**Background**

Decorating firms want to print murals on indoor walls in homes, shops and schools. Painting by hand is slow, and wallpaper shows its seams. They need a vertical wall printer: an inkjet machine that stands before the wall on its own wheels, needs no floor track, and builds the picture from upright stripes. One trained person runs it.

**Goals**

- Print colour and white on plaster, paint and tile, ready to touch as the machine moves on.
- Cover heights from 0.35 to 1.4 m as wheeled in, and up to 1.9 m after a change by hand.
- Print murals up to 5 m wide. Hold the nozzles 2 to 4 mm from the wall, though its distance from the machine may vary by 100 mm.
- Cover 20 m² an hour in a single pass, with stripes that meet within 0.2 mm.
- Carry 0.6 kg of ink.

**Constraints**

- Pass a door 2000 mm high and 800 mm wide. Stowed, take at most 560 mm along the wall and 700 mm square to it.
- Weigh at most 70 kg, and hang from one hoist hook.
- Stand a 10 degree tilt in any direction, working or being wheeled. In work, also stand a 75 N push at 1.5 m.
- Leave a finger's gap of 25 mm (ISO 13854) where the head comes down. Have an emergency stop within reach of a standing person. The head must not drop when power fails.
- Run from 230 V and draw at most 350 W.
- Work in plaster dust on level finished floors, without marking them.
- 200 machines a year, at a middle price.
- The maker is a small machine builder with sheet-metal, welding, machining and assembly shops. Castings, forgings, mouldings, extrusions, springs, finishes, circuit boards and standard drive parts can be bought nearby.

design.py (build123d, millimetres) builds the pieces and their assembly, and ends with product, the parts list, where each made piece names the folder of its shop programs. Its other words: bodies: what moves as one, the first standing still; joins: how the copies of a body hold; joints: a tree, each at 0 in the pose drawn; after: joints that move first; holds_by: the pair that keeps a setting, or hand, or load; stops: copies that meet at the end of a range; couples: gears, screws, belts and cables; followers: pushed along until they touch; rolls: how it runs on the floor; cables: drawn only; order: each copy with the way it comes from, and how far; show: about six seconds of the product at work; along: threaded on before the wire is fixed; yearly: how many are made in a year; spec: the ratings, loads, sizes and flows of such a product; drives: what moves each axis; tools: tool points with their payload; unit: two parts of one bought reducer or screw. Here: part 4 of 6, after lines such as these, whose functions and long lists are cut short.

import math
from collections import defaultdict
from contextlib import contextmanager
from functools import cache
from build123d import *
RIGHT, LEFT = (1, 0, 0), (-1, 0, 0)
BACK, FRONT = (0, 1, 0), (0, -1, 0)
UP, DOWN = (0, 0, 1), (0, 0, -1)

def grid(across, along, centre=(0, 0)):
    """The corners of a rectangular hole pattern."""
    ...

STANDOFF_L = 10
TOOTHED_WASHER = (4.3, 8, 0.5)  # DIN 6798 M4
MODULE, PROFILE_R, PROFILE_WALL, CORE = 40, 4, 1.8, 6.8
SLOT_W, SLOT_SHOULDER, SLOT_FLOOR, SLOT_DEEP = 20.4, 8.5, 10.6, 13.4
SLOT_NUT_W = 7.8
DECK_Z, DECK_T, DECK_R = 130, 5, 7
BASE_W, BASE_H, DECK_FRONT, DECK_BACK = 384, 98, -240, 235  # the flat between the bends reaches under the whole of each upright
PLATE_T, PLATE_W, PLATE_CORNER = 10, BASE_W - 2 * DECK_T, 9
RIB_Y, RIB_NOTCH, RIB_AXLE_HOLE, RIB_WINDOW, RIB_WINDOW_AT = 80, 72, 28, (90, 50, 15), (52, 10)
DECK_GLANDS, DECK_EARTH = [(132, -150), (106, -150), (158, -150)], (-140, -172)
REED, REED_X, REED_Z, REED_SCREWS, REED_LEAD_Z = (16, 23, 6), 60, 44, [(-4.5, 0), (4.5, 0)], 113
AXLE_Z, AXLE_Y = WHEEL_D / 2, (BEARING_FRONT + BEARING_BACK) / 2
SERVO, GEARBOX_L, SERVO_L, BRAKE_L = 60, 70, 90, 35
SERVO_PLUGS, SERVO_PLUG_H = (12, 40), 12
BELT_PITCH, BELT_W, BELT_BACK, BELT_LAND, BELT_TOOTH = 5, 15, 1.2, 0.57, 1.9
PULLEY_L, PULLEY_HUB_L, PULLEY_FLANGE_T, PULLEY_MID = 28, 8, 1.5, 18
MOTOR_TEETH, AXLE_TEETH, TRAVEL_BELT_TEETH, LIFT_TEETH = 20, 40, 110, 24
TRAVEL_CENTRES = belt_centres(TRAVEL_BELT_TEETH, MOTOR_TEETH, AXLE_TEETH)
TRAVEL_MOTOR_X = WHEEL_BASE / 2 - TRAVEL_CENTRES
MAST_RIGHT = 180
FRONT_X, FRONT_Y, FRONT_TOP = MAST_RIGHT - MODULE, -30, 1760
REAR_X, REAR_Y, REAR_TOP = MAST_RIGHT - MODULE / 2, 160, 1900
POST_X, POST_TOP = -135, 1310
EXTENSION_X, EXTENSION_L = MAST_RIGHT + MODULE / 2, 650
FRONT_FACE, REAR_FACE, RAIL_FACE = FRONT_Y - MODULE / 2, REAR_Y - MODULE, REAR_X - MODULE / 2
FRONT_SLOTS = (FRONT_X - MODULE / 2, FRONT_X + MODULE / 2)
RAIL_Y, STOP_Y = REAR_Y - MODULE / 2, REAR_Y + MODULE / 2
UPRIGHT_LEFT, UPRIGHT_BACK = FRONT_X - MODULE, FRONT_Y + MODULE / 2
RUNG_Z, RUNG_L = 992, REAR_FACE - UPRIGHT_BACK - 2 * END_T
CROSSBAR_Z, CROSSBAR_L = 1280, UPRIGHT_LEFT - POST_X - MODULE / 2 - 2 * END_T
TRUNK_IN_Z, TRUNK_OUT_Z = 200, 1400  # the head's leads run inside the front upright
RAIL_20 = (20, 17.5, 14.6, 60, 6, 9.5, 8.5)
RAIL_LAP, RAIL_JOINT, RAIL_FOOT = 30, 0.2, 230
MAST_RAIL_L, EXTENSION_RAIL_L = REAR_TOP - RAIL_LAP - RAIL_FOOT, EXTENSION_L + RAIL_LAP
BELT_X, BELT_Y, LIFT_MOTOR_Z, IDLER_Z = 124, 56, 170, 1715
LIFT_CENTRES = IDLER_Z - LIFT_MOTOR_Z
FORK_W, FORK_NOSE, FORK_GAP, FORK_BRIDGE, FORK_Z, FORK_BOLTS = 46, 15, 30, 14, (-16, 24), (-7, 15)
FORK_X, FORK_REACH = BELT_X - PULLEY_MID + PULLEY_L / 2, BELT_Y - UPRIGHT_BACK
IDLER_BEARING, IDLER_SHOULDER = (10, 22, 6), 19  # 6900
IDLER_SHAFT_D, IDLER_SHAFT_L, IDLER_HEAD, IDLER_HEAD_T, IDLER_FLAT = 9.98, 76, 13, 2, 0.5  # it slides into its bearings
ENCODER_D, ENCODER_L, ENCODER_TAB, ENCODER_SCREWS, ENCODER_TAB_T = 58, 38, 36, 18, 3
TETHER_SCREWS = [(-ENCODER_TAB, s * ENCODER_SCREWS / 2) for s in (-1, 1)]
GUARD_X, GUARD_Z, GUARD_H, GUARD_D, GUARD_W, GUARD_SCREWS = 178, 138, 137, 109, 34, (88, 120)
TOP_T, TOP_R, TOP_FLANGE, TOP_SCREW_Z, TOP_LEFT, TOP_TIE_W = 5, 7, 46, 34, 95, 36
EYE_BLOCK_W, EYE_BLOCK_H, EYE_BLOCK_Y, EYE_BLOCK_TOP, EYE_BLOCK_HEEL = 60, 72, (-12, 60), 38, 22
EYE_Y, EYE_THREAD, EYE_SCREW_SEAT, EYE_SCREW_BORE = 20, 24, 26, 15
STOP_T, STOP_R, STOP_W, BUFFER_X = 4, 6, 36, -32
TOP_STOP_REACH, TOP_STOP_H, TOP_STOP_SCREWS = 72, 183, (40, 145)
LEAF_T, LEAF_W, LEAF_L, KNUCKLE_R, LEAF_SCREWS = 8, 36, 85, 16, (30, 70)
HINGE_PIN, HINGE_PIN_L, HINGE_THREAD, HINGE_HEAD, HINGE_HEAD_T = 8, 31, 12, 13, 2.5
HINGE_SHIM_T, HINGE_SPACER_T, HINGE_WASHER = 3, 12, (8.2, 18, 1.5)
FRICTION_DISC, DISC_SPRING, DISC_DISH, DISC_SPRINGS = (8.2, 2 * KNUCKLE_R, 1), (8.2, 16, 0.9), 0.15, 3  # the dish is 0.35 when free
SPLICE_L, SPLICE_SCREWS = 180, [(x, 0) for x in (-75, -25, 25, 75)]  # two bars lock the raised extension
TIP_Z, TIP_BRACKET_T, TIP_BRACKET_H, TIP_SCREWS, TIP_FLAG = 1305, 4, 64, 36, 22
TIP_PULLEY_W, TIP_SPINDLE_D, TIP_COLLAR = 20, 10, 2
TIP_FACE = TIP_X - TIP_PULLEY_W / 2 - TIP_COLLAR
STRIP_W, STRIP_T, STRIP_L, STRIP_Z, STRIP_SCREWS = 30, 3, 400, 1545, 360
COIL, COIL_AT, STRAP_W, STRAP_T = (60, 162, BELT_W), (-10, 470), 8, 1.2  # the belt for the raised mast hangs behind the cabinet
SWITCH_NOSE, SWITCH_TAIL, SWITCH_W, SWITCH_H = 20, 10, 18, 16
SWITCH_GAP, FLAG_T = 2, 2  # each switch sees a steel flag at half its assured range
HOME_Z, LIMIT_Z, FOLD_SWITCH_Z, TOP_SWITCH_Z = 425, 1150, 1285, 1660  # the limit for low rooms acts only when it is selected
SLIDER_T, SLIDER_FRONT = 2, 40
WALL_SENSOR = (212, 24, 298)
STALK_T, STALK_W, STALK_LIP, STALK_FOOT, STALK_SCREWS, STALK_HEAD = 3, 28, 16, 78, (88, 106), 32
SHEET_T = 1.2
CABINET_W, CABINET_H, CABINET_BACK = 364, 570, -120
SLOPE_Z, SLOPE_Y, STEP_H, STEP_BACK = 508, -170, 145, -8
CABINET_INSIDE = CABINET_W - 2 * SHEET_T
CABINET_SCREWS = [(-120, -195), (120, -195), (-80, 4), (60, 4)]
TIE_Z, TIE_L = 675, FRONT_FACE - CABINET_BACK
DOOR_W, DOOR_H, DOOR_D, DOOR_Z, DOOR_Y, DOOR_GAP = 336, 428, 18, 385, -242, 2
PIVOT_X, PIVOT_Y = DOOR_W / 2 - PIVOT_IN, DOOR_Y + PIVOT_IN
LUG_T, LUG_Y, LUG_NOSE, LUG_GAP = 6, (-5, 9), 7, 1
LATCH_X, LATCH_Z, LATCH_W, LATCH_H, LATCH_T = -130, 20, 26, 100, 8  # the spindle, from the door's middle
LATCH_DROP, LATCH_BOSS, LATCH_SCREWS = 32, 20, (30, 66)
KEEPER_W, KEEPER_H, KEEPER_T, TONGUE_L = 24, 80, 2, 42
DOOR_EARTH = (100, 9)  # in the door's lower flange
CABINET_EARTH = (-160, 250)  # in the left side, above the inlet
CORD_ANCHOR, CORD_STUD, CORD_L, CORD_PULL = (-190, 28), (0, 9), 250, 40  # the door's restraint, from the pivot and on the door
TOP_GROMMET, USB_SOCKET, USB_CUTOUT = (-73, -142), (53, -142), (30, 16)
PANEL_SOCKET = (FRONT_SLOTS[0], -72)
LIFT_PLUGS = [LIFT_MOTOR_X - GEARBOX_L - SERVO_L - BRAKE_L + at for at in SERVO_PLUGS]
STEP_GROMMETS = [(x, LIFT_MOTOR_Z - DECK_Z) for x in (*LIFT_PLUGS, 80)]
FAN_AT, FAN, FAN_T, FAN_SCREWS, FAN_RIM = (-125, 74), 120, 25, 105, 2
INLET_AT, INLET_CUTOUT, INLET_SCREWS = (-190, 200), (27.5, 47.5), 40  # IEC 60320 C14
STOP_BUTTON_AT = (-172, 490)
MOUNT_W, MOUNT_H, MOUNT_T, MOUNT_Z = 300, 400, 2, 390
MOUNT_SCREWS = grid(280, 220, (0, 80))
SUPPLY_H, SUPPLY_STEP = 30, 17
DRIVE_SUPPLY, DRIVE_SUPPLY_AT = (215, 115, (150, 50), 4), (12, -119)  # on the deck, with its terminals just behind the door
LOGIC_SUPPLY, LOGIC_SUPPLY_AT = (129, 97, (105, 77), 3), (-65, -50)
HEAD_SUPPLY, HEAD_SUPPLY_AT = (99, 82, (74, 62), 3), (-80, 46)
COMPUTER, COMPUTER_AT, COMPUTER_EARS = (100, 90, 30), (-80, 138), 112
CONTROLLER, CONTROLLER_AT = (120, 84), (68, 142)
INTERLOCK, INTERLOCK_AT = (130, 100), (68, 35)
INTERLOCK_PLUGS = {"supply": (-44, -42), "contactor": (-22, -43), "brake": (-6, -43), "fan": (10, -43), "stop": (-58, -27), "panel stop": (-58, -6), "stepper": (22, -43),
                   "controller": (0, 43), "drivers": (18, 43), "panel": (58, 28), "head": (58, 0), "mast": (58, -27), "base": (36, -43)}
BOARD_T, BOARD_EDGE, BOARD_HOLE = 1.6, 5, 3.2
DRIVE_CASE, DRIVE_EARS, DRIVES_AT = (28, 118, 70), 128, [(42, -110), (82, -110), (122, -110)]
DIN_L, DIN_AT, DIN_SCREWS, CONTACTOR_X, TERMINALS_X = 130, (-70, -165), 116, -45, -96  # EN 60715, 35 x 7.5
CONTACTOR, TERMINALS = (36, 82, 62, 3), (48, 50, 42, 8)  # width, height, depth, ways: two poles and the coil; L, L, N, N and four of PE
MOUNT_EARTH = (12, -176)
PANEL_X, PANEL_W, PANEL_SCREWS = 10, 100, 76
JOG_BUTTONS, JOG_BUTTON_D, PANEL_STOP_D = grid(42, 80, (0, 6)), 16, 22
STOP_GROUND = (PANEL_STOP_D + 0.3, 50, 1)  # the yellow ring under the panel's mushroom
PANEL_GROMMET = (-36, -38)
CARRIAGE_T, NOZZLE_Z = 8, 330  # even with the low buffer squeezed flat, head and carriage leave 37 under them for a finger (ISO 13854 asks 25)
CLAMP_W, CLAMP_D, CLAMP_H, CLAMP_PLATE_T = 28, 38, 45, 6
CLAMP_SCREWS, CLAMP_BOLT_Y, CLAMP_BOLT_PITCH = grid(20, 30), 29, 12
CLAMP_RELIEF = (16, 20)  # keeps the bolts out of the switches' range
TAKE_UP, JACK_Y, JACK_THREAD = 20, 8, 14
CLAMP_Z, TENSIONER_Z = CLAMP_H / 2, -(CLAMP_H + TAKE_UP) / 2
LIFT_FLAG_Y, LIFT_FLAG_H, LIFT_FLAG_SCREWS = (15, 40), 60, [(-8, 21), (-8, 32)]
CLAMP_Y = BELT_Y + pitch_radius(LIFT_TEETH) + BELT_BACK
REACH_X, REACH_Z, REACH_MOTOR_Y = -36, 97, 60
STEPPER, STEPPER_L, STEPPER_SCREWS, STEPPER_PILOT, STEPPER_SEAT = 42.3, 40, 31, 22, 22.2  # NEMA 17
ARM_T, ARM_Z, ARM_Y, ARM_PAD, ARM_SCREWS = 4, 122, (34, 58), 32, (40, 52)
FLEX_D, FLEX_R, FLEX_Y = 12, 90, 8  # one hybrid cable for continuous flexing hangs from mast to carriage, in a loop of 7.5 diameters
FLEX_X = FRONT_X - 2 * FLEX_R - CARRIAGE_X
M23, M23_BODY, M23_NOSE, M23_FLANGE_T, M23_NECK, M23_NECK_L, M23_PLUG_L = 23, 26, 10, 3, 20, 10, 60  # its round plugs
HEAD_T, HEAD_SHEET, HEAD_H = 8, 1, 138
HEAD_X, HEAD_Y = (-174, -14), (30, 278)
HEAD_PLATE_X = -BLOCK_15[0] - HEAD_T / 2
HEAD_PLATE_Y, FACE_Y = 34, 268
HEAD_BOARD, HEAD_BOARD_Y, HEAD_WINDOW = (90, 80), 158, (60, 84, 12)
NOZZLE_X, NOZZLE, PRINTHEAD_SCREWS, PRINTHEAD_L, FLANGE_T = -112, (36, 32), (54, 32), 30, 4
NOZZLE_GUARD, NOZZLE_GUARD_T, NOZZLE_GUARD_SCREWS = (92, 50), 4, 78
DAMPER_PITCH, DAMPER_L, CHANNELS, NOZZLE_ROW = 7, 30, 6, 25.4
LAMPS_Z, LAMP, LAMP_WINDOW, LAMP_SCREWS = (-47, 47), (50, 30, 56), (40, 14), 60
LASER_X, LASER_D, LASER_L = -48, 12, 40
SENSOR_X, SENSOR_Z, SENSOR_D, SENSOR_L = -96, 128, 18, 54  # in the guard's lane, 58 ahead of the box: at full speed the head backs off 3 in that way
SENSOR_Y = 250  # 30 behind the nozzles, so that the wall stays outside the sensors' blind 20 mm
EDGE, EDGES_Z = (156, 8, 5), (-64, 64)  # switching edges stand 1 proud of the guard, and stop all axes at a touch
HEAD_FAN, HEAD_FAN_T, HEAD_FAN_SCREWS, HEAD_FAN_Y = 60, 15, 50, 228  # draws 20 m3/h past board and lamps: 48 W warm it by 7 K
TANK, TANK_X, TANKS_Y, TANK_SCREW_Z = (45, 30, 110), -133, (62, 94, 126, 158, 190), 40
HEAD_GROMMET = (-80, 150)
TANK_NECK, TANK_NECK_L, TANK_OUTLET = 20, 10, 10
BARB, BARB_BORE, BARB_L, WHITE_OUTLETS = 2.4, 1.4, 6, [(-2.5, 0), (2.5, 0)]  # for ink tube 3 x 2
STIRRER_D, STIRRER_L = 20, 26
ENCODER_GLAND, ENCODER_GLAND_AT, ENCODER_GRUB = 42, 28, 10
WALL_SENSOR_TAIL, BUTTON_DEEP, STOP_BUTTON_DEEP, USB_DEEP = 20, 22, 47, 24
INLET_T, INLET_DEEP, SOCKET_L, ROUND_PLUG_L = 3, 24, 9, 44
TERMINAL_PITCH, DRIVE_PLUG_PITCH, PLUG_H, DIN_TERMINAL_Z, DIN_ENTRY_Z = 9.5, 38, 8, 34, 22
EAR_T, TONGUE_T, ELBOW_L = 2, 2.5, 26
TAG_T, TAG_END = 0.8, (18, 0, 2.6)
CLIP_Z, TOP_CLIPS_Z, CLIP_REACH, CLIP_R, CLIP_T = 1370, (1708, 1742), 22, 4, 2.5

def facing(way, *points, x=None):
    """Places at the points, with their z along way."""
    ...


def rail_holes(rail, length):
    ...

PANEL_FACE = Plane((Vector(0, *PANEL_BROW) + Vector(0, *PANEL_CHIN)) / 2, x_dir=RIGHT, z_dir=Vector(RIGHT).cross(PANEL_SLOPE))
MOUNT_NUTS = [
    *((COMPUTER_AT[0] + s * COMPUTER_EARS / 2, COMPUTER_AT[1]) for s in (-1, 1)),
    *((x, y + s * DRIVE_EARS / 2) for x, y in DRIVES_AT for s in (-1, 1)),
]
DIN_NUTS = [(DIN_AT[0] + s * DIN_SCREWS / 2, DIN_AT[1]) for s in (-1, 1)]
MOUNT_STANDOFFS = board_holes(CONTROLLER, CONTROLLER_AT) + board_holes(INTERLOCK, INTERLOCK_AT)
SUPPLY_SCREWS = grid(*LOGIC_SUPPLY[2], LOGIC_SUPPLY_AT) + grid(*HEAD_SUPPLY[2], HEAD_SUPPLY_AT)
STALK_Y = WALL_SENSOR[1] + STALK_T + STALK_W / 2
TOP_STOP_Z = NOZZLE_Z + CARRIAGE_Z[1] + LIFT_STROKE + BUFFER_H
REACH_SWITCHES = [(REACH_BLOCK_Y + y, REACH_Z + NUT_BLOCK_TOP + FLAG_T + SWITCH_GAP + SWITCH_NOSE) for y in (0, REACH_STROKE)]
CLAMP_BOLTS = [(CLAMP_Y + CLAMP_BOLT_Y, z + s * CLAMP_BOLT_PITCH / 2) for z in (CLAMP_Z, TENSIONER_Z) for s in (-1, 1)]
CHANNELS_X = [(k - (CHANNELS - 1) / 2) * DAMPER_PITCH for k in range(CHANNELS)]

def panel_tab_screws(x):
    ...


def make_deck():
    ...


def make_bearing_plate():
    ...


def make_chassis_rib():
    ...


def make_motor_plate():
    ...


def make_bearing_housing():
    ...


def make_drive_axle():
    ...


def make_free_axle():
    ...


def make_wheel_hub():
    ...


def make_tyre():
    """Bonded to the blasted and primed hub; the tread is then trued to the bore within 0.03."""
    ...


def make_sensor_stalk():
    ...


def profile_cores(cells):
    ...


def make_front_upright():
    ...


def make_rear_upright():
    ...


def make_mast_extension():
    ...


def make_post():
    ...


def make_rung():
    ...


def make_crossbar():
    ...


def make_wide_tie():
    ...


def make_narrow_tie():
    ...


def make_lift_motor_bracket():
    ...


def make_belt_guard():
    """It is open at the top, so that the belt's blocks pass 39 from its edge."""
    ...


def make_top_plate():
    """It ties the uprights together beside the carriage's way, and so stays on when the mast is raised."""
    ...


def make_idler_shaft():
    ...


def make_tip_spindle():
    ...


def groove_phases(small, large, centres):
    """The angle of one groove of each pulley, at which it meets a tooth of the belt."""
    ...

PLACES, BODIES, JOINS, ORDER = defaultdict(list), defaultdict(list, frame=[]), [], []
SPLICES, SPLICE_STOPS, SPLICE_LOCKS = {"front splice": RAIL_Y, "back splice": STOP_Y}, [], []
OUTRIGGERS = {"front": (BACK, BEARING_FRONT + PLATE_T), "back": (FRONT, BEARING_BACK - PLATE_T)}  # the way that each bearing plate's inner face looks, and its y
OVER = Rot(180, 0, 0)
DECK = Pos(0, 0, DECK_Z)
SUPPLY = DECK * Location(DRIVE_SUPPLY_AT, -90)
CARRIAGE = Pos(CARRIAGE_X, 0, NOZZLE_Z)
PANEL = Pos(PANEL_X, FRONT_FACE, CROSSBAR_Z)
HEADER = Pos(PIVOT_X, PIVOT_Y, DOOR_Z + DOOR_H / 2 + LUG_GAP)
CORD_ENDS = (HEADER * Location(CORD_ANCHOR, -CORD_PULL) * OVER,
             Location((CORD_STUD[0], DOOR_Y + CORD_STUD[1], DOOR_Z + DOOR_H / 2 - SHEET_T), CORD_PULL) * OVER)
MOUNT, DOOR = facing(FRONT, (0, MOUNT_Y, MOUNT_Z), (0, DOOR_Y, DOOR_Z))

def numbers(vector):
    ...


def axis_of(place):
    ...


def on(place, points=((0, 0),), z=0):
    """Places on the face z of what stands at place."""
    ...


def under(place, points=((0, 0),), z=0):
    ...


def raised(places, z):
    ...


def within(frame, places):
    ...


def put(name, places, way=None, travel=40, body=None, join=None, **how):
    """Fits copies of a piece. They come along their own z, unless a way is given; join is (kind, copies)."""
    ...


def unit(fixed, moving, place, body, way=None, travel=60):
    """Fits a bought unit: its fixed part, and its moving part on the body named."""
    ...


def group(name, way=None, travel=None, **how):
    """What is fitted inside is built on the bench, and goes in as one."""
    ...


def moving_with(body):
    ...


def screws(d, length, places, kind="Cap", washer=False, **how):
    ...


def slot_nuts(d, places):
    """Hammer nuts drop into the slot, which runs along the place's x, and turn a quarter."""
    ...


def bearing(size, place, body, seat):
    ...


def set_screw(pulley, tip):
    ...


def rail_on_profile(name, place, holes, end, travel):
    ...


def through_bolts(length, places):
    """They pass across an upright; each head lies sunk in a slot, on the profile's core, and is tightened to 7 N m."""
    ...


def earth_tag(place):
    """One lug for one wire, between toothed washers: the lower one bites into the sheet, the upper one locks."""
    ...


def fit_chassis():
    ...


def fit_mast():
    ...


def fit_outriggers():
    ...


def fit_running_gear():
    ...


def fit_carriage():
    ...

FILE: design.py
def fit_idler():
    """Fork, pulley and encoder are one unit on two bolts, which comes off for the raised mast."""
    fork = Pos(FORK_X, BELT_Y, IDLER_Z)
    left, right = within(fork, facing(LEFT, (-FORK_W / 2, 0, 0)) + facing(RIGHT, (FORK_W / 2, 0, 0)))
    with group("idler", UP, 240):
        (seat,) = put("Idler fork", [fork])
        rings = [bearing(6900, *on(side, z=-IDLER_BEARING[2]), "idler", seat) for side in (left, right)]
        with moving_with("idler"):
            pulley = facing(RIGHT, (BELT_X - PULLEY_MID, BELT_Y, IDLER_Z), x=FRONT)
            put("Idler pulley", pulley, DOWN)
            shaft = put("Idler shaft", facing(RIGHT, left.position, x=DOWN), LEFT, IDLER_SHAFT_L + 6)
            set_screw(*pulley, IDLER_BEARING[0] / 2 - IDLER_FLAT)
        JOINS.extend([ring, *shaft, "glue"] for ring in rings)  # retaining compound, so that no press force goes through the balls
        unit("Lift encoder", "Lift encoder hub", right, "idler")
        put("Set screw M4x5", within(right, facing(FRONT, (0, -IDLER_SHAFT_D / 2 - 5, ENCODER_GRUB))), body="idler")
        screws(3, 10, on(right, TETHER_SCREWS, ENCODER_TAB_T))
    through_bolts(40, facing(FRONT, *((FORK_X, FRONT_FACE, IDLER_Z + z) for z in FORK_BOLTS)))


def fit_lift_belt():
    """Each end of the threaded belt is drawn out at the open side of the mast, clamped there, and brought back with its block."""
    put("Lift belt", facing(RIGHT, (BELT_X - BELT_W / 2, BELT_Y, LIFT_MOTOR_Z), x=UP), in_place="threaded")
    (ears,) = facing(RIGHT, (BELT_X + CLAMP_W / 2 - CLAMP_RELIEF[0], 0, NOZZLE_Z))
    top = Pos(BELT_X, CLAMP_Y, NOZZLE_Z + CLAMP_Z + CLAMP_H / 2)
    with moving_with("carriage"):
        for name, z in (("Belt clamp", CLAMP_Z), ("Belt tensioner", TENSIONER_Z)):
            (land,) = facing(FRONT, (BELT_X, CLAMP_Y - BELT_BACK - BELT_LAND, NOZZLE_Z + z))
            with group(name.lower(), RIGHT, 80):
                put(name, [Pos(BELT_X, CLAMP_Y, NOZZLE_Z + z)])
                put("Belt clamp plate", [land])
                screws(4, 16, on(land, CLAMP_SCREWS, CLAMP_PLATE_T))
        screws(5, 70, on(top, [(0, JACK_Y)]), washer=True)
        screws(5, 20, on(ears, CLAMP_BOLTS), washer=True)
        put("Lift flag", [top], RIGHT, 80)
        screws(4, 8, on(top, LIFT_FLAG_SCREWS, FLAG_T), "Button")
    nuts = slot_nuts(6, facing(FRONT, *((REAR_X, REAR_FACE, GUARD_Z + z) for z in GUARD_SCREWS), x=UP))
    with group("belt guard", RIGHT, 90):
        guard = put("Belt guard", [Pos(GUARD_X, REAR_FACE, GUARD_Z)])
        put("Pulley hood", [Pos(GUARD_X - SHEET_T, BELT_Y, GUARD_Z)], LEFT, join=("weld", guard))
    screws(6, 10, raised(nuts, SHEET_T), "Button", path=[[0, -16, 0], [0, 0, 60], [40, 0, 0]])


def fit_mast_top():
    top = Pos(FRONT_X, FRONT_Y, FRONT_TOP)
    nuts = slot_nuts(6, facing(FRONT, (REAR_X, REAR_FACE, FRONT_TOP + TOP_SCREW_Z), x=UP))
    put("Top plate", [top], travel=160)
    screws(6, 16, raised(nuts, TOP_T))
    put("Lifting block", on(top, z=TOP_T))
    screws(8, 50, on(top, profile_cores(2), TOP_T + EYE_SCREW_SEAT))
    put("Lifting eye", [top * Location((0, EYE_Y, TOP_T + EYE_BLOCK_H), 90)])
    stop = Pos(RAIL_FACE, STOP_Y, TOP_STOP_Z)
    nuts = slot_nuts(6, within(stop, facing(LEFT, *((0, 0, z) for z in TOP_STOP_SCREWS), x=UP)))
    put("Top stop", [stop], LEFT)
    screws(6, 12, raised(nuts, STOP_T))
    put("Buffer", under(stop, [(BUFFER_X, 0)]))
    put("Nut M6", on(stop, [(BUFFER_X, 0)], STOP_T), travel=12)
    put("Flex cable plug", facing(DOWN, (FRONT_X, FLEX_Y, TRUNK_OUT_Z - ELBOW_L)), travel=15)
    put("Flex cable plug", under(CARRIAGE, [(FLEX_X, FLEX_Y)], ARM_Z - M23_FLANGE_T), travel=15, body="carriage")


def fit_switches():
    for name, z in (("Home bracket", HOME_Z), ("Limit bracket", LIMIT_Z)):
        side, front = slot_nuts(6, facing(RIGHT, (MAST_RIGHT, RAIL_Y, z), x=UP)), slot_nuts(4, facing(FRONT, (REAR_X, REAR_FACE, z), x=UP))
        put(name, [Pos(MAST_RIGHT, REAR_FACE, z)], RIGHT, 50)
        screws(6, 12, raised(side, SLIDER_T))
        put("Limit switch", facing(FRONT, (REAR_X, REAR_FACE - SLIDER_T, z)), RIGHT)
        screws(4, 30, raised(front, SLIDER_T + SWITCH_H))
    for z, tail in ((FOLD_SWITCH_Z, LEFT), (TOP_SWITCH_Z, RIGHT)):
        front = slot_nuts(4, facing(FRONT, (REAR_X, REAR_FACE, z), x=UP))
        put("Limit switch", facing(FRONT, (REAR_X, REAR_FACE, z), x=tail))
        screws(4, 25, raised(front, SWITCH_H))
    front, side = (FRONT_SLOTS[0], FRONT_FACE, CLIP_Z), [(MAST_RIGHT, FRONT_Y, z) for z in TOP_CLIPS_Z]
    nuts = slot_nuts(4, facing(FRONT, front, x=UP) + facing(RIGHT, *side, x=UP))
    put("Cable clip", facing(FRONT, front) + facing(RIGHT, *side, x=FRONT))
    screws(4, 12, raised(nuts, CLIP_T), "Button")
    put("Sensor stalk", [Pos(WALL_SENSOR) * Pos(BASE_W / 2 - WALL_SENSOR[0], 0)], RIGHT)
    screws(4, 8, facing(RIGHT, *((BASE_W / 2 + STALK_T, STALK_Y, z) for z in STALK_SCREWS)), "Button")
    put("Wall sensor", raised(facing(BACK, WALL_SENSOR), STALK_T))
    put("Panel nut M18", facing(FRONT, WALL_SENSOR), travel=22)


def fit_leaf(way, side, name, packing, t, screw):
    """A hinge leaf on the front or back of the profile that stands on that side of the pin; the extension's comes with its pin."""
    pin, outward = Vector(MAST_RIGHT, REAR_Y + way[1] * MODULE, REAR_TOP), FRONT if side == RIGHT else BACK
    nuts = slot_nuts(6, facing(way, *(pin + (side[0] * MODULE / 2, 0, -z) for z in LEAF_SCREWS), x=UP))
    put(packing, facing(outward, pin + Vector(way) * t / 2, x=side), way, 20)
    place = facing(outward, pin + Vector(way) * (t + LEAF_T / 2), x=side)
    if side == RIGHT:
        with group(f"pinned leaf {len(PLACES[name]) + 1}", way, 20):
            leaf = put(name, place)
            put("Hinge pin", raised(facing(way, pin), t), -Vector(way), join=("press", leaf))
    else:
        put(name, place, way, HINGE_PIN_L)
    screws(6, screw, raised(nuts, t + LEAF_T))
    return raised(facing(way, pin), t + LEAF_T)


def slot_stops(way, depth):
    """Locked nuts, so far below the fold in the two slots that it covers, end the splice bars' travel."""
    nuts = slot_nuts(6, facing(way, *((MAST_RIGHT, y, REAR_TOP - depth - SLOT_NUT_W / 2) for y in (RAIL_Y, STOP_Y)), x=UP))
    SPLICE_STOPS.append([f"Slot nut M6-{len(PLACES['Slot nut M6']) - k}" for k in (1, 0)])
    put("Set screw M6x10", raised(nuts, 10 - SLOT_DEEP), travel=16)


def fit_extension():
    slot_stops(RIGHT, SPLICE_L)
    for body, y in SPLICES.items():
        bar = facing(RIGHT, (MAST_RIGHT, y, REAR_TOP - SPLICE_L / 2), x=UP)
        put("Splice bar", bar, UP, SPLICE_L + 10, body)
        SPLICE_LOCKS.append(put("Set screw M6x10", on(*bar, SPLICE_SCREWS, 10 - SLOT_DEEP), travel=16, body=body)[0])
    with group("extension", RIGHT, 60), moving_with("extension"):
        put("Mast extension", [Location((EXTENSION_X, REAR_Y, REAR_TOP - EXTENSION_L), 90)])
        middle = (MAST_RIGHT + MODULE, RAIL_Y, REAR_TOP + RAIL_LAP - RAIL_JOINT - EXTENSION_RAIL_L / 2)
        rail_on_profile("Extension rail", *facing(RIGHT, middle, x=UP), rail_holes(RAIL_20, EXTENSION_RAIL_L)[:-1], UP, EXTENSION_L + 10)
        (strip,) = facing(FRONT, (EXTENSION_X, REAR_FACE, STRIP_Z), x=UP)
        nuts = slot_nuts(5, on(strip, [(s * STRIP_SCREWS / 2, 0) for s in (-1, 0, 1)]))
        put("Wear strip", [strip])
        screws(5, 12, raised(nuts, STRIP_T))
        nuts = slot_nuts(6, facing(FRONT, *((EXTENSION_X, REAR_FACE, TIP_Z + s * TIP_SCREWS / 2) for s in (-1, 1)), x=UP))
        put("Tip bracket", [Pos(EXTENSION_X, REAR_FACE, TIP_Z)], FRONT)
        screws(6, 16, raised(nuts, TIP_BRACKET_T))
        tip = facing(RIGHT, (TIP_FACE + TIP_COLLAR, BELT_Y, TIP_Z))
        put("Tip spindle", tip)
        unit("Tip pulley bearing", "Tip pulley", *tip, "tip pulley")
        screws(6, 35, raised(tip, TIP_PULLEY_W), washer=True)
        put("Nut M6", under(*tip, z=-TIP_COLLAR - TIP_BRACKET_T), travel=12)
        slot_stops(LEFT, SPLICE_L / 2)
        for way in (FRONT, BACK):
            put("Friction disc", fit_leaf(way, RIGHT, "Extension leaf", "Hinge shim", HINGE_SHIM_T, 20))  # chosen from 0.8 to 1.2 thick, to fill the gap between the leaves
    for way in (FRONT, BACK):
        face = fit_leaf(way, LEFT, "Mast leaf", "Hinge spacer", HINGE_SPACER_T, 30)
        with moving_with("extension"):
            put("Hinge washer", face)
            for k in range(DISC_SPRINGS):
                put("Disc spring", raised(face, HINGE_WASHER[2] + k * DISC_SPRING[2]))
            put("Lock nut M8", raised(face, HINGE_WASHER[2] + DISC_SPRINGS * DISC_SPRING[2] + DISC_DISH))


def fit_cabinet_shell():
    left, right = within(DECK, facing(RIGHT, (-CABINET_W / 2, 0, 0), (CABINET_INSIDE / 2, 0, 0)))
    side = put("Cabinet right side", [right])
    front = put("Cabinet front", [DECK], LEFT, join=("weld", side))
    with group("cabinet back", BACK, 160):
        back = put("Cabinet back", [DECK], join=("weld", side))
        put("Clinch nut M6", facing(FRONT, *((x, CABINET_BACK - SHEET_T, TIE_Z) for x in (POST_X, *FRONT_SLOTS))), join=("press", back))
    put("Door lug", [Pos(PIVOT_X, PIVOT_Y, DOOR_Z - DOOR_H / 2 - LUG_GAP - LUG_T)], LEFT, join=("weld", side))
    header = put("Door header", [HEADER], LEFT, CABINET_W, join=("weld", side))
    side = put("Cabinet left side", [left], LEFT, join=("weld", front))
    JOINS.extend([[*side, *back, "weld"], [*front, *back, "weld"], [*header, *side, "weld"]])
    put("Door keeper", on(DOOR, [(-CABINET_INSIDE / 2, LATCH_Z)], -DOOR_D), RIGHT, join=("weld", side))
    put("Clinch nut M6", on(DECK, CABINET_SCREWS, SHEET_T), travel=20, join=("press", front + back))
    put("Standoff M4", on(MOUNT, MOUNT_SCREWS, -MOUNT_T - STANDOFF_L), BACK, join=("press", back))
    inlet = [(INLET_AT[0] + s * INLET_SCREWS / 2, INLET_AT[1]) for s in (-1, 1)]
    put("Clinch nut M3", on(left, inlet, SHEET_T), join=("press", side))
    put("Earth stud", on(left, [CABINET_EARTH]), LEFT, join=("press", side))
    put("Nut M4", earth_tag(left * Location((*CABINET_EARTH, SHEET_T), -90)), travel=15)
    put("Cord eyelet", CORD_ENDS[:1], travel=15)
    screws(4, 6, raised(CORD_ENDS[:1], TAG_T), "Button")
    coil = facing(BACK, (COIL_AT[0], CABINET_BACK, COIL_AT[1]), x=LEFT)
    belt = put("Long lift belt", coil)
    strap = put("Belt strap", coil, in_place="tied", join=("tie", belt))
    JOINS.append([*strap, *back, "tie"])
    put("Mains inlet", [left * Pos(INLET_AT) * Rot(0, 180, 0)])
    screws(3, 8, under(left, inlet, -INLET_T), "Button")
    put("Fan", on(left, [FAN_AT], SHEET_T))
    screws(4, 30, under(left, grid(FAN_SCREWS, FAN_SCREWS, FAN_AT)))
    put("Nut M4", on(left, grid(FAN_SCREWS, FAN_SCREWS, FAN_AT), SHEET_T + FAN_T), travel=8)
    put("Emergency stop button", under(left, [STOP_BUTTON_AT]))
    put("Emergency stop nut", on(left, [STOP_BUTTON_AT], SHEET_T), path=[[30, 0, 0], [0, 0, -60], [0, -120, 0]])
    put("Emergency stop contacts", under(left, [STOP_BUTTON_AT]), path=[[30, 0, 0], [0, 0, -60], [0, -120, 0]])
    put("USB socket", on(DECK, [USB_SOCKET], CABINET_H), join=("snap", front))
    put("Blind grommet", on(DECK, [TOP_GROMMET], CABINET_H))
    put("Cabinet grommet", within(DECK, facing(BACK, *((x, STEP_BACK, z) for x, z in STEP_GROMMETS))), travel=10)
    put("Panel socket", on(DECK, [PANEL_SOCKET], STEP_H))
    put("Panel nut M16", under(DECK, [PANEL_SOCKET], STEP_H - SHEET_T))


def fit_mounting_plate():
    plate = put("Mounting plate", [MOUNT])
    put("Clinch nut M4", under(MOUNT, [*MOUNT_NUTS, *DIN_NUTS, MOUNT_EARTH], -MOUNT_T), join=("press", plate))
    put("Standoff M3", on(MOUNT, MOUNT_STANDOFFS, -MOUNT_T), BACK, join=("press", plate))
    put("Logic supply", on(MOUNT, [LOGIC_SUPPLY_AT]))
    put("Head supply", on(MOUNT, [HEAD_SUPPLY_AT]))
    screws(3, 6, under(MOUNT, SUPPLY_SCREWS, -MOUNT_T), "Button")
    put("Print controller", on(MOUNT, [CONTROLLER_AT], STANDOFF_L - MOUNT_T))
    put("Interlock board", on(MOUNT, [INTERLOCK_AT], STANDOFF_L - MOUNT_T))
    screws(3, 6, on(MOUNT, MOUNT_STANDOFFS, STANDOFF_L - MOUNT_T + BOARD_T), "Button")
    put("Computer", on(MOUNT, [COMPUTER_AT]))
    put("Stepper driver", on(MOUNT, DRIVES_AT[:1]))
    put("Servo driver", on(MOUNT, DRIVES_AT[1:]))
    screws(4, 8, on(MOUNT, MOUNT_NUTS, EAR_T), "Button")
    rail = put("DIN rail", on(MOUNT, [DIN_AT]))
    put("Contactor", on(MOUNT, [(CONTACTOR_X, DIN_AT[1])]), LEFT, DIN_L, join=("clamp", rail))
    put("Terminal blocks", on(MOUNT, [(TERMINALS_X, DIN_AT[1])]), LEFT, DIN_L, join=("clamp", rail))
    screws(4, 6, on(MOUNT, DIN_NUTS, 1), "Button")
    screws(4, 6, earth_tag(MOUNT * Location(MOUNT_EARTH, -90)), "Button")


def fit_door():
    latch = DOOR * Pos(LATCH_X, LATCH_Z)
    stud = Pos(DOOR_EARTH[0], DOOR_Y + DOOR_EARTH[1], DOOR_Z - DOOR_H / 2)

    def inside(name, place, *moves):
        height = place.position.Z + sum(move[2] for move in moves)
        put(name, [place], path=[*moves, [0, 0, DECK_Z + 20 - round(height)], [0, 60, 0], [0, 0, -60]])

    with group("door", FRONT, 60), moving_with("door"):
        door = put("Door", [DOOR])
        put("Earth stud", [stud], DOWN, join=("press", door))
        put("Cord stud", raised(CORD_ENDS[1:], -SHEET_T), UP, join=("press", door))
        put("Cord eyelet", CORD_ENDS[1:], travel=15)
        put("Nut M4", raised(CORD_ENDS[1:], TAG_T), travel=15)
        put("Nut M4", earth_tag(*on(stud, z=SHEET_T)), travel=15)
        unit("Latch housing", "Latch handle", latch, "latch")
        screws(4, 8, under(latch, [(0, -z) for z in LATCH_SCREWS], -SHEET_T), "Button")
    low, high = (facing(way, (PIVOT_X, PIVOT_Y, DOOR_Z - way[2] * (DOOR_H / 2 + LUG_GAP)))[0] for way in (UP, DOWN))
    inside("Pivot washer", low, [0, 20, 0])
    inside("Pivot screw", low, [0, 0, 14], [0, 20, 0])
    inside("Pivot screw", high, [0, 0, -14], [0, 20, 0])
    with moving_with("latch"):
        inside("Latch tongue", *on(latch, z=-DOOR_D - KEEPER_T), [0, 10, 0], [60, 0, 0])
        inside("Latch washer", *under(latch, z=-DOOR_D - KEEPER_T - TONGUE_T), [0, 10, 0])
        inside("Button screw M4x8", *under(latch, z=-DOOR_D - KEEPER_T - TONGUE_T - 1), [0, 10, 0])


def fit_cabinet():
    fit_cabinet_shell()
    with group("mounting plate", FRONT, 160):
        fit_mounting_plate()
    screws(4, 8, on(MOUNT, MOUNT_SCREWS), "Button", washer=True)
    fit_door()


def fit_panel():
    face, half = PANEL * PANEL_FACE.location, PANEL_W / 2
    nuts = slot_nuts(6, within(PANEL, facing(FRONT, *((s * PANEL_SCREWS / 2, 0, 0) for s in (-1, 1)))))
    put("Panel housing", [PANEL], FRONT)
    screws(6, 10, raised(nuts, SHEET_T), "Button")
    put("Panel grommet", within(PANEL, facing(RIGHT, (half, *PANEL_GROMMET))), travel=15)
    sides = within(PANEL, facing(RIGHT, *panel_tab_screws(half)) + facing(LEFT, *panel_tab_screws(-half)))
    with group("panel face", axis_of(face), 60):
        sheet = put("Panel face", [PANEL])
        put("Clinch nut M3", [p * OVER for p in raised(sides, -2 * SHEET_T)], travel=10, join=("press", sheet))
        put("Stop ground", on(face))
        for name, d, points, z in (("Jog button", JOG_BUTTON_D, JOG_BUTTONS, 0), ("Panel stop button", PANEL_STOP_D, [(0, 0)], STOP_GROUND[2])):
            put(name, on(face, points, z))
            put(f"Panel nut M{d}", under(face, points, -SHEET_T), travel=BUTTON_DEEP)
    screws(3, 6, sides, "Button")
    put("Panel plug", on(DECK, [PANEL_SOCKET], STEP_H + 2))


fit_chassis()
fit_mast()
fit_outriggers()
fit_running_gear()
with group("carriage", UP, REAR_TOP), moving_with("carriage"):
    fit_carriage()
fit_idler()
fit_lift_belt()
fit_mast_top()
fit_switches()
fit_extension()
fit_panel()


# ---------------------------------------------------------------- cables and ink tubes

CABLES = []

BEND = 3.4  # the radius of a bend, in diameters
SHEATH, PLUS, MINUS, EARTH = "black rubber", "red plastic", "black plastic", "#9ab52c plastic"
MAINS = ("brown plastic", "blue plastic", EARTH)
CORE_D, SIGNAL_D, MOTOR_LEAD_D = 2.2, 3.5, 5
PANEL_LEAD_D = 6  # 2 x 0.5 mm2 for the first stop channel, and 7 x 0.14
FEED_LEAD_D = 5  # 2 x 0.34 mm2 for that channel or the lamps, and up to five other cores
REED_LEAD_D = 2.5  # 2 x 0.14 mm2
BUNDLE_PITCH = 4.5  # of the head's leads
SIDE_LANE = MOUNT_W / 2 + 4  # leads pass to the right of the mounting plate


def runs(d, *route):
    """Straight runs with round corners. A body's name in the route says what carries the points after it."""
    body, corners = "frame", []
    for item in route:
        if isinstance(item, str):
            body = item
        else:
            corners.append((body, Vector(item)))
    ways = [(b - a).normalized() for (_, a), (_, b) in zip(corners, corners[1:])]
    through = [(*corners[0], ways[0])]
    for (body, corner), coming, going in zip(corners[1:], ways, ways[1:]):
        reach = BEND * d * math.tan(math.radians(coming.get_angle(going)) / 2)
        through += [(body, corner - coming * reach, coming), (body, corner + going * reach, going)][: 1 + (reach > 0.1)]
    return [*through, (*corners[-1], ways[-1])]


def cable(d, finish, *route):
    curve(d, finish, *runs(d, *route))


def curve(d, finish, *through):
    CABLES.append({"d": d, "finish": finish, "through": [[body, numbers(point), numbers(way)] for body, point, way in through]})


def moved(point, x=None, y=None, z=None):
    return Vector(*(old if new is None else new for old, new in zip(point, (x, y, z))))


def across(d, start, end, y):
    """The route between two terminals of the mounting plate, in a plane before it: sideways, then up or down."""
    square = min(abs(end.X - start.X), abs(end.Z - start.Z)) > 2 * BEND * d
    return [start, moved(start, y=y), *[moved(end, y=y, z=start.Z)] * square, moved(end, y=y), end]


def jumper(d, finish, start, end, y):
    """Start and end are terminals, or routes that lead out of them."""
    start, end = (route if isinstance(route, list) else [route] for route in (start, end))
    cable(d, finish, *start[:-1], *across(d, start[-1], end[-1], y), *end[-2::-1])


def on_mount(at, x, y, z):
    return (MOUNT * Pos(at[0] + x, at[1] + y, z)).position


def supply_terminal(place, supply, at, k):
    """0 to 2: L, N, PE; 3 and 4: minus; 5 and 6: plus."""
    return (place * Pos(at[0] + (supply[0] - SUPPLY_STEP) / 2, at[1] + (k - 3) * TERMINAL_PITCH, SUPPLY_H / 2 + 3)).position


def din_terminal(device, x, pole, row):
    """The route out of a terminal in the upper (1) or lower (-1) face."""
    width, height, _, poles = device
    return [on_mount((x, DIN_AT[1]), (pole - (poles - 1) / 2) * width / poles, row * (height / 2 + out), DIN_ENTRY_Z) for out in (-2, 12)]


def driver_plug(k, row, y=0):
    """Rows: -1 motor, 0 supply, 1 signals."""
    return on_mount(DRIVES_AT[k], 0, row * DRIVE_PLUG_PITCH + y, DRIVE_CASE[2])


def controller_plug(x, y):
    return on_mount(CONTROLLER_AT, x, y, STANDOFF_L - MOUNT_T + BOARD_T + PLUG_H)


def interlock_plug(name, x=0, y=0):
    return on_mount(INTERLOCK_AT, INTERLOCK_PLUGS[name][0] + x, INTERLOCK_PLUGS[name][1] + y, STANDOFF_L - MOUNT_T + BOARD_T)


def from_step(lane, z, plug, y=-172):
    """The route from the cabinet's step, past the mounting plate, to a plug on it."""
    x = SIDE_LANE + lane
    return [(x, -105, z), (x, y, z), (x, y, plug.Z), moved(plug, y=y), plug]


def wire_cabinet():
    logic, head, drive = ([supply_terminal(*supply, k) for k in range(7)] for supply in (
        (MOUNT, LOGIC_SUPPLY, LOGIC_SUPPLY_AT), (MOUNT, HEAD_SUPPLY, HEAD_SUPPLY_AT), (SUPPLY, DRIVE_SUPPLY, (0, 0))))
    upper, lower = ([din_terminal(TERMINALS, TERMINALS_X, k, row) for k in range(TERMINALS[3])] for row in (1, -1))

    def down_to(terminal, route):
        """Forward from the mounting plate, sideways, and down to a terminal of the drive supply."""
        return [*route, moved(route[-1], y=terminal.Y), moved(terminal, z=route[-1].Z), terminal]

    for k, colour in enumerate(MAINS):
        inlet, (mouth, corner) = Vector(INLET_DEEP - CABINET_W / 2, INLET_AT[0] + 7 * (k - 1), DECK_Z + INLET_AT[1] + 8 * (k - 1)), upper[2 * k]
        cable(CORE_D, colour, inlet, moved(inlet, x=corner.X), moved(corner, y=inlet.Y), corner, mouth)
        jumper(CORE_D, colour, logic[k], upper[2 * k + 1], -173 - 2.5 * k)
        jumper(CORE_D, colour, head[k], upper[6] if colour == EARTH else lower[2 * k + 1], -181 - 2.5 * k)
    for k, colour in enumerate(MAINS[:2]):
        jumper(CORE_D, colour, din_terminal(CONTACTOR, CONTACTOR_X, k, -1), lower[2 * k], -176 - 4 * k)
        cable(CORE_D, colour, *down_to(drive[k], din_terminal(CONTACTOR, CONTACTOR_X, k, 1)))
    barrel, lug = TAG_END[0], TAG_END[2] + TOOTHED_WASHER[2]
    plate, deck = on_mount(MOUNT_EARTH, 0, -barrel, lug), Vector(DECK_EARTH[0], DECK_EARTH[1] + barrel, DECK_Z + lug)
    door = Vector(DOOR_EARTH[0] + barrel, DOOR_Y + DOOR_EARTH[1], DOOR_Z - DOOR_H / 2 + SHEET_T + lug)
    shell = Vector(lug - CABINET_INSIDE / 2, CABINET_EARTH[0], DECK_Z + CABINET_EARTH[1] - barrel)
    jumper(CORE_D, EARTH, [plate, moved(plate, z=168)], lower[5], -184)
    cable(CORE_D, EARTH, *down_to(drive[2], lower[7]))
    jumper(CORE_D, EARTH, [deck, deck + (0, 12, 0), deck + (0, 12, 36)], lower[4], -188)
    jumper(CORE_D, EARTH, [shell, shell - (0, 0, 76)], upper[7], -196)
    onward = runs(CORE_D, (125, -165, 176), (30, -165, 176), (0, -200, 165), moved(lower[6][1], y=-200, z=165), moved(lower[6][1], z=165), lower[6][0])
    curve(CORE_D, EARTH, ("door", door, RIGHT), ("door", door + (16, 6, 30), UP), ("frame", (146, -208, 262), BACK), ("frame", (152, -184, 205), DOWN), *onward)
    for k, colour in enumerate((MINUS, PLUS)):
        cable(CORE_D, colour, *down_to(drive[3 + 2 * k], [driver_plug(1, 0, 6 * k - 10)]))
        jumper(CORE_D, colour, driver_plug(1, 0, 4 + 6 * k), driver_plug(2, 0, 6 * k - 10), -217 - 3 * k)
        jumper(CORE_D, colour, interlock_plug("stepper", 2.5 - 5 * k), driver_plug(0, 0, 4 + 6 * k), -211 - 3 * k)
        jumper(CORE_D, colour, logic[4 + 2 * k], interlock_plug("supply", 2.5 - 5 * k), -166 - 3 * k)
        jumper(CORE_D, colour, controller_plug(-55, 5 * k - 12), logic[3 + 2 * k], -190 - 3 * k)
        jumper(CORE_D, colour, head[4 + 2 * k], controller_plug(5 * k - 24, -35), -176 - 3 * k)
        computer = on_mount(COMPUTER_AT, 36 + 5 * k, -COMPUTER[1] / 2, 16)  # above the head supply's low end
        cable(CORE_D, colour, *across(CORE_D, logic[3 + 2 * k], computer - (0, 0, 9), -196 - 3 * k), computer)
        stop = Vector(STOP_BUTTON_DEEP - CABINET_W / 2, STOP_BUTTON_AT[0] - 4 * k, DECK_Z + STOP_BUTTON_AT[1] + 20 * k - 10)
        plug = interlock_plug("stop", 0, 8 * k - 4)
        cable(SIGNAL_D, SHEATH, stop, moved(stop, x=-20), moved(plug, x=-20, y=stop.Y), moved(plug, y=stop.Y), plug)  # a pair for each contact
        fan = Vector(FAN_T - CABINET_INSIDE / 2, FAN_AT[0] - 46 - 2 * k, DECK_Z + FAN_AT[1] + 37 - 3 * k)
        plug = interlock_plug("fan", 1.25 - 2.5 * k)
        cable(1.4, colour, fan, fan + (12, 0, 0), moved(fan + (12, 0, 0), z=plug.Z), moved(plug, y=fan.Y), plug)
        jumper(1.4, colour, interlock_plug("contactor", 1.25 - 2.5 * k), din_terminal(CONTACTOR, CONTACTOR_X, 2, 2 * k - 1), -202 - 2 * k)  # the coil: A2 below, A1 above
    for k in range(3):
        jumper(SIGNAL_D, SHEATH, controller_plug(16 + 6 * k, -35), driver_plug(k, 1), -215 - 4 * k)
    for k in (1, 2):  # enable and ready, and the lift driver's brake contact
        jumper(SIGNAL_D, SHEATH, interlock_plug("drivers", 12 - 8 * k), driver_plug(k, 1, 9), -211 - 4 * k)
    jumper(SIGNAL_D, SHEATH, controller_plug(6, -35), driver_plug(1, 1, -9), -227)  # the lift driver's encoder output
    jumper(SIGNAL_D, SHEATH, controller_plug(0, -35), interlock_plug("controller"), -165)
    port = on_mount(COMPUTER_AT, 0, COMPUTER[1] / 2, 10)
    usb = Vector(*USB_SOCKET, DECK_Z + CABINET_H - USB_DEEP)
    cable(SIGNAL_D, SHEATH, usb, usb - (0, 0, 40), moved(port, z=usb.Z - 40), port)
    cable(SIGNAL_D, SHEATH, port + (30, 0, 0), *across(SIGNAL_D, port + (30, 0, 24), controller_plug(-22, 35), -168))


def wire_motors():
    for k, (d, at) in enumerate(zip((4, MOTOR_LEAD_D), SERVO_PLUGS)):  # encoder, power
        plug, motor = driver_plug(2, -1, 6 - 12 * k), Vector(TRAVEL_MOTOR_X + SERVO / 2 + SERVO_PLUG_H, RIB_Y - GEARBOX_L - SERVO_L + at, AXLE_Z)
        hole, y = Vector(*DECK_GLANDS[k], 192), -226 + 6 * k
        cable(d, SHEATH, plug, moved(plug, y=y), moved(plug, y=y, z=hole.Z), hole, moved(hole, z=96 + 6 * k), (40 - 10 * k, hole.Y, 96 + 6 * k), moved(motor, x=40 - 10 * k), motor)
        plug, motor = driver_plug(1, -1, 6 - 12 * k), Vector(LIFT_PLUGS[k], BELT_Y - SERVO / 2 - SERVO_PLUG_H, LIFT_MOTOR_Z)
        cable(d, SHEATH, plug, moved(plug, y=y), moved(plug, y=y, z=184), moved(motor, y=-110), motor)
    plug, brake = interlock_plug("brake"), motor + (0, 0, 4.5)
    cable(3, SHEATH, plug, moved(plug, y=-162), moved(plug, y=-162, z=brake.Z), moved(brake, y=-90), brake)


def wire_mast():
    def down_the_slot(k, plug):
        """Behind the front upright, into its left slot, and out of it inside the cabinet."""
        x, z = UPRIGHT_LEFT + 2.5 + 3.6 * k, 236 - 5 * k
        return [(UPRIGHT_LEFT - 6, UPRIGHT_BACK + 3, RUNG_Z + 60 - 8 * k), (UPRIGHT_LEFT - 6, FRONT_Y, RUNG_Z + 20 - 8 * k), (x, FRONT_Y, RUNG_Z - 30), (x, FRONT_Y, z + 14),
                (UPRIGHT_LEFT - 20, FRONT_Y, z), (UPRIGHT_LEFT - 20, -105, z), *from_step(4 * k, z, plug, -180)]

    def tail(z, side=1, out=0):
        return Vector(REAR_X + side * 6, REAR_FACE - out - SWITCH_H / 2, z - SWITCH_W / 2)

    strip = MAST_RIGHT - 4, UPRIGHT_BACK + 3  # the leads come down behind this edge
    gland = Vector(FORK_X + FORK_W / 2 + ENCODER_GLAND_AT, BELT_Y, IDLER_Z - ENCODER_GLAND)
    cable(SIGNAL_D, SHEATH, gland, gland - (0, 0, 14), (176, 84, 1610), (*strip, 1490), (*strip, 1120), *down_the_slot(0, controller_plug(55, 12)))
    fold = tail(FOLD_SWITCH_Z, -1)
    cable(SIGNAL_D, SHEATH, fold, fold - (0, 0, 16), (176, 50, 1256), (strip[0], strip[1] + 8, 1290), (strip[0] - 18, strip[1], 1262), (strip[0] - 18, strip[1], 1100), *down_the_slot(1, interlock_plug("mast", 0, 5)))
    top, edge = tail(TOP_SWITCH_Z) + (0, 0, SWITCH_W), (FRONT_SLOTS[0] - CLIP_REACH, FRONT_FACE - CLIP_R)
    clips = MAST_RIGHT + CLIP_R, FRONT_Y + CLIP_REACH
    cable(SIGNAL_D, SHEATH, top, top + (0, 0, 16), (clips[0], 90, 1684), (*clips, 1684), (*clips, 1772), (MAST_RIGHT - 2, edge[1] + 4, 1772), (FRONT_X, edge[1], 1790), (*edge, 1772), (*edge, CLIP_Z - 25),
          (edge[0] - 8, edge[1] + 10, CLIP_Z - 45), (edge[0] - 6, UPRIGHT_BACK + 6, CLIP_Z - 62), *down_the_slot(2, interlock_plug("mast")))
    limit, hole = tail(LIMIT_Z, out=SLIDER_T), Vector(STEP_GROMMETS[2][0], 8, LIFT_MOTOR_Z)

    def through_grommet(k, plug):
        at = hole + (4 * k - 4, 0, 0)
        return [at, moved(at, y=-105), *from_step(12 + 4 * k, at.Z, plug, -184 - 4 * k)]

    behind = UPRIGHT_LEFT + 4, UPRIGHT_BACK + 2
    cable(SIGNAL_D, SHEATH, limit, moved(limit, z=RUNG_Z + 24), (REAR_X - 10, behind[1] + 2, RUNG_Z + 24), (*behind, RUNG_Z + 24), (*behind, 320), (hole.X - 4, hole.Y + 6, 210), *through_grommet(0, interlock_plug("mast", 0, -5)))
    home = tail(HOME_Z, out=SLIDER_T)
    cable(SIGNAL_D, SHEATH, home, home - (0, 0, 40), moved(home, y=hole.Y, z=320), moved(hole, x=home.X), *through_grommet(1, interlock_plug("base", -4)))
    wall = Vector(WALL_SENSOR) + (0, STALK_T - WALL_SENSOR_TAIL, 0)
    cable(SIGNAL_D, SHEATH, wall, wall - (0, 14, 0), (MAST_RIGHT + 8, 0, 240), moved(hole, x=MAST_RIGHT - 4), *through_grommet(2, interlock_plug("base", 4)))


def wire_outriggers():
    """Both leads pass one gland, which has a two-hole insert."""
    for inward, face in OUTRIGGERS.values():
        aside = -inward[1] * (REED_LEAD_D + 0.5) / 2
        reed, plug = Vector(REED_X, face + inward[1] * REED[2] / 2, REED_Z + REED[1] / 2), interlock_plug("mast", 3, aside)
        gland = Vector(DECK_GLANDS[2][0] + aside, DECK_GLANDS[2][1], REED_LEAD_Z)
        through_rib = [(REED_X, RIB_Y - 3 * PLATE_T, REED_LEAD_Z), moved(gland, y=-90)] * (face > RIB_Y)
        cable(REED_LEAD_D, SHEATH, reed, moved(reed, z=REED_LEAD_Z), *through_rib, gland, moved(gland, z=162),
              (gland.X, -198, 162), (gland.X, -198, plug.Z), moved(plug, y=-198), plug)


def wire_panel():
    socket, slot = Vector(*PANEL_SOCKET, DECK_Z + STEP_H), (FRONT_SLOTS[0], FRONT_FACE + 7.8)
    past_bolt = [(slot[0] + 6.3, slot[1], TIE_Z + s * MODULE) for s in (-1, 1)]
    cable(4, SHEATH, socket - (0, 0, SOCKET_L), socket - (0, 0, 28), *from_step(22, socket.Z - 28, interlock_plug("panel")))
    cable(FEED_LEAD_D, SHEATH, socket - (4.5, 0, SOCKET_L), socket - (4.5, 0, 33), *from_step(17.5, socket.Z - 33, interlock_plug("panel stop"), -176))
    face, grommet = PANEL * PANEL_FACE.location, (PANEL * Pos(PANEL_W / 2, *PANEL_GROMMET)).position

    def behind(x, y, more=0):
        return (face * Pos(x, y, -BUTTON_DEEP - more)).position

    cable(PANEL_LEAD_D, SHEATH, socket + (0, 0, ROUND_PLUG_L + 2), socket + (0, 0, 80), (*slot, socket.Z + 140), *past_bolt, (*slot, grommet.Z - 24), (slot[0], FRONT_FACE - 14, grommet.Z), grommet + (26, 0, 14), grommet + (8, 0, 0),
          grommet - (14, 0, 0), behind(0, 0, 22), behind(0, 0))
    for x, y in JOG_BUTTONS:
        for s, colour in ((-2, MINUS), (2, PLUS)):
            cable(1.2, colour, behind(x / 6 + s, y / 12), behind(x / 6 + s, y / 12, 5), behind(x + s, y, 5), behind(x + s, y))


def wire_head():
    def local(x, y, z):
        return (CARRIAGE * Pos(x, y, z)).position

    def lead(d, *points, finish=SHEATH):
        cable(d, finish, "head", *(local(*point) for point in points))

    def pair(*points):
        for s, colour in ((-1, MINUS), (1, PLUS)):
            lead(1.2, *(Vector(point) + (0.5 * s, 0, 0.5 * s) for point in points), finish=colour)

    holder = local(FLEX_X, FLEX_Y, ARM_Z + M23_NECK_L)
    inlet, socket = local(*HEAD_GROMMET, HEAD_H / 2), local(REACH_X - STEPPER / 2 - 4, REACH_MOTOR_Y + 6 - STEPPER_L, REACH_Z)
    plugs = HEAD_PLATE_X - HEAD_T / 2 - STANDOFF_L - BOARD_T - PLUG_H
    row, side, fork = HEAD_BOARD[1] / 2 - 7, HEAD_BOARD_Y + HEAD_BOARD[0] / 2 - 5, (HEAD_GROMMET[0] - 4, HEAD_GROMMET[1] + 20, 12)

    # Inside the front upright: head data, head supply, lamps and switches, the reach motor
    for k, ((x, z), plug) in enumerate(zip(grid(BUNDLE_PITCH, BUNDLE_PITCH), (controller_plug(55, 0), controller_plug(55, -12), interlock_plug("head"), driver_plug(0, -1)))):
        at, low, high, past = FRONT_X + x, TRUNK_IN_Z + z, TRUNK_OUT_Z + z, FRONT_Y - z - 10  # they pass before the crossbar's bolt
        cable(FEED_LEAD_D if k == 2 else 4, SHEATH, *from_step(2 + 5 * k, low, plug, -220 if k == 3 else -166)[::-1], (at, FRONT_FACE - 20, low), (at, FRONT_Y - z, low),
              (at, past, CROSSBAR_Z - MODULE), (at, past, high), (at, FLEX_Y + z, high), (at, FLEX_Y + z, TRUNK_OUT_Z - ELBOW_L + EAR_T))

    # The loop is long enough for the raised mast
    fixed, moving = Vector(FRONT_X, FLEX_Y, TRUNK_OUT_Z - ELBOW_L - M23_PLUG_L), local(FLEX_X, FLEX_Y, ARM_Z - M23_FLANGE_T - M23_PLUG_L)
    turn = moving.Z - 2 * FLEX_D
    curve(FLEX_D, SHEATH, ("frame", fixed, DOWN), ("frame", moved(fixed, z=turn), DOWN), ("frame", (FRONT_X - FLEX_R, FLEX_Y, turn - FLEX_R), LEFT),
          ("carriage", moved(moving, z=turn), UP), ("carriage", moving, UP))

    def reach_loop(k):
        aside = Vector(0, BUNDLE_PITCH * k, 0)
        return [("carriage", holder - aside, UP), ("carriage", holder - aside + (0, 0, 45), UP), ("carriage", moved((holder + inlet) / 2, z=holder.Z + 120 + BUNDLE_PITCH * k), BACK),
                ("head", moved(inlet + aside, z=holder.Z + 45), DOWN), ("head", inlet + aside, DOWN), ("head", inlet + aside - (0, 0, 16), DOWN)]

    for k in (-1, 0):
        plug = local(plugs, HEAD_BOARD_Y - 20 + 4 * k, row)
        curve(4, SHEATH, *reach_loop(k), ("head", moved(plug, x=inlet.X + 26), RIGHT), ("head", plug, RIGHT))
    curve(FEED_LEAD_D, SHEATH, *reach_loop(1), ("head", local(*fork), BACK))
    start, behind = holder + (5, 0, 0), socket + (-36, 18, 0)
    cable(4, SHEATH, "carriage", start, start + (0, 0, 22), moved(behind, z=start.Z + 22), behind, socket - (16, 0, 0), socket)
    for k, (y, z) in enumerate(REACH_SWITCHES):
        start, tail = holder + (4, 10 * k - 5, 0), local(-SWITCH_H / 2 - 3 * k, y, z + SWITCH_TAIL)
        cable(2.5, SHEATH, "carriage", start, start + (0, 0, 14), moved(tail + (-30, 0, 10), y=60), tail + (0, 0, 10), tail)
    x, y = HEAD_GROMMET[0] - 4.5, HEAD_GROMMET[1]
    for s, z, edge in zip((-1, 1), LAMPS_Z, EDGES_Z):
        curve(3, SHEATH, ("head", local(*fork), BACK), ("head", local(NOZZLE_X + 14, FACE_Y - LAMP[2], z - 10 * s), (0, 0.6, 0.8 * s)))
        lead(3, (SENSOR_X, SENSOR_Y - SENSOR_L, s * SENSOR_Z), (SENSOR_X, y + 28, s * SENSOR_Z), (x, y, s * SENSOR_Z), (x, y, s * row), (plugs, HEAD_BOARD_Y, s * row))
        pair((LASER_X, FACE_Y + HEAD_T, edge), (LASER_X, side, edge), fork)
    lead(2, (LASER_X, FACE_Y + HEAD_T + NOZZLE_GUARD_T - LASER_L, 0), (LASER_X, side + 30, 0), (plugs - 18, side, 12), (plugs, side, 12))
    fan = (HEAD_X[0] + HEAD_FAN_T - 1, HEAD_FAN_Y - HEAD_FAN / 2, -18)
    pair(fan, moved(fan, y=fork[1]), moved(fork, z=fan[2]), fork)
    stirrer = (TANK_X + STIRRER_D / 2, TANKS_Y[0], HEAD_H / 2 + TANK[2] + TANK_NECK_L + STIRRER_L - 4)
    pair(stirrer, moved(stirrer, x=x + 9), (x + 9, y, SENSOR_Z), (x + 9, y, row + 10), fork)
    flat = FACE_Y - PRINTHEAD_L / 2
    for z in (-12, 2):  # two flat cables
        lead(0.6, (NOZZLE_X + 22, flat, z), (plugs - 28, flat, z), (plugs - 28, side, z), (plugs, side, z), finish="white plastic")
    outlets = [(TANK_X, y) for y in TANKS_Y[:0:-1]] + [(TANK_X + x, TANKS_Y[0]) for x, _ in WHITE_OUTLETS]  # the white tank feeds two channels
    for x, outlet in zip(CHANNELS_X, outlets):
        barb = Vector(*outlet, HEAD_H / 2 + 2 * HEAD_SHEET - TANK_OUTLET)
        lead(3, barb, barb - (0, 0, 10), (NOZZLE_X + x, min(barb.Y, 186), 0), (NOZZLE_X + x, FACE_Y - PRINTHEAD_L - DAMPER_L - BARB_L, 0), finish="black plastic")


def hang_door_cord():
    (a, leaving), (b, coming) = (((end * Pos(TAG_END)).position, end.x_axis.direction) for end in CORD_ENDS)
    curve(3, SHEATH, ("frame", a, leaving), ("frame", a + leaving * 12 - (0, 0, 20), DOWN), ("frame", (a + b) / 2 + (10, 0, 18 - CORD_L / 2), RIGHT),
          ("door", b + coming * 12 - (0, 0, 20), UP), ("door", b, -coming))


hang_door_cord()
wire_cabinet()
wire_motors()
wire_mast()
wire_panel()
wire_head()
wire_outriggers()


def copies(name, piece):
    return [place * piece for place in PLACES[name]]


if __name__ == "__main__":
    travel_phases = groove_phases(MOTOR_TEETH, AXLE_TEETH, TRAVEL_CENTRES)
    lift_phases = groove_phases(LIFT_TEETH, LIFT_TEETH, LIFT_CENTRES)
    assembly = Compound(children=[
        *copies("Deck", make_deck()),  # Deck
        *copies("Chassis rib", make_chassis_rib()),  # Chassis rib
        *copies("Bearing plate", make_bearing_plate()),  # Bearing plate
        *copies("Motor plate", make_motor_plate()),  # Motor plate
        *copies("Bearing housing", make_bearing_housing()),  # Bearing housing
        *copies("Drive axle", make_drive_axle()),  # Drive axle
        *copies("Free axle", make_free_axle()),  # Free axle
        *copies("Idler shaft", make_idler_shaft()),  # Idler shaft
        *copies("Tip spindle", make_tip_spindle()),  # Tip spindle
        *copies("Wheel hub", make_wheel_hub()),  # Wheel hub
        *copies("Tyre", make_tyre()),  # Tyre
        *copies("Sensor stalk", make_sensor_stalk()),  # Sensor stalk
        *copies("Front upright", make_front_upright()),  # Front upright
        *copies("Rear upright", make_rear_upright()),  # Rear upright
        *copies("Mast extension", make_mast_extension()),  # Mast extension
        *copies("Post", make_post()),  # Post
        *copies("Rung", make_rung()),  # Rung
        *copies("Crossbar", make_crossbar()),  # Crossbar
        *copies("Wide tie", make_wide_tie()),  # Wide tie
        *copies("Narrow tie", make_narrow_tie()),  # Narrow tie
        *copies("Lift motor bracket", make_lift_motor_bracket()),  # Lift motor bracket
        *copies("Belt guard", make_belt_guard()),  # Belt guard
        *copies("Top plate", make_top_plate()),  # Top plate
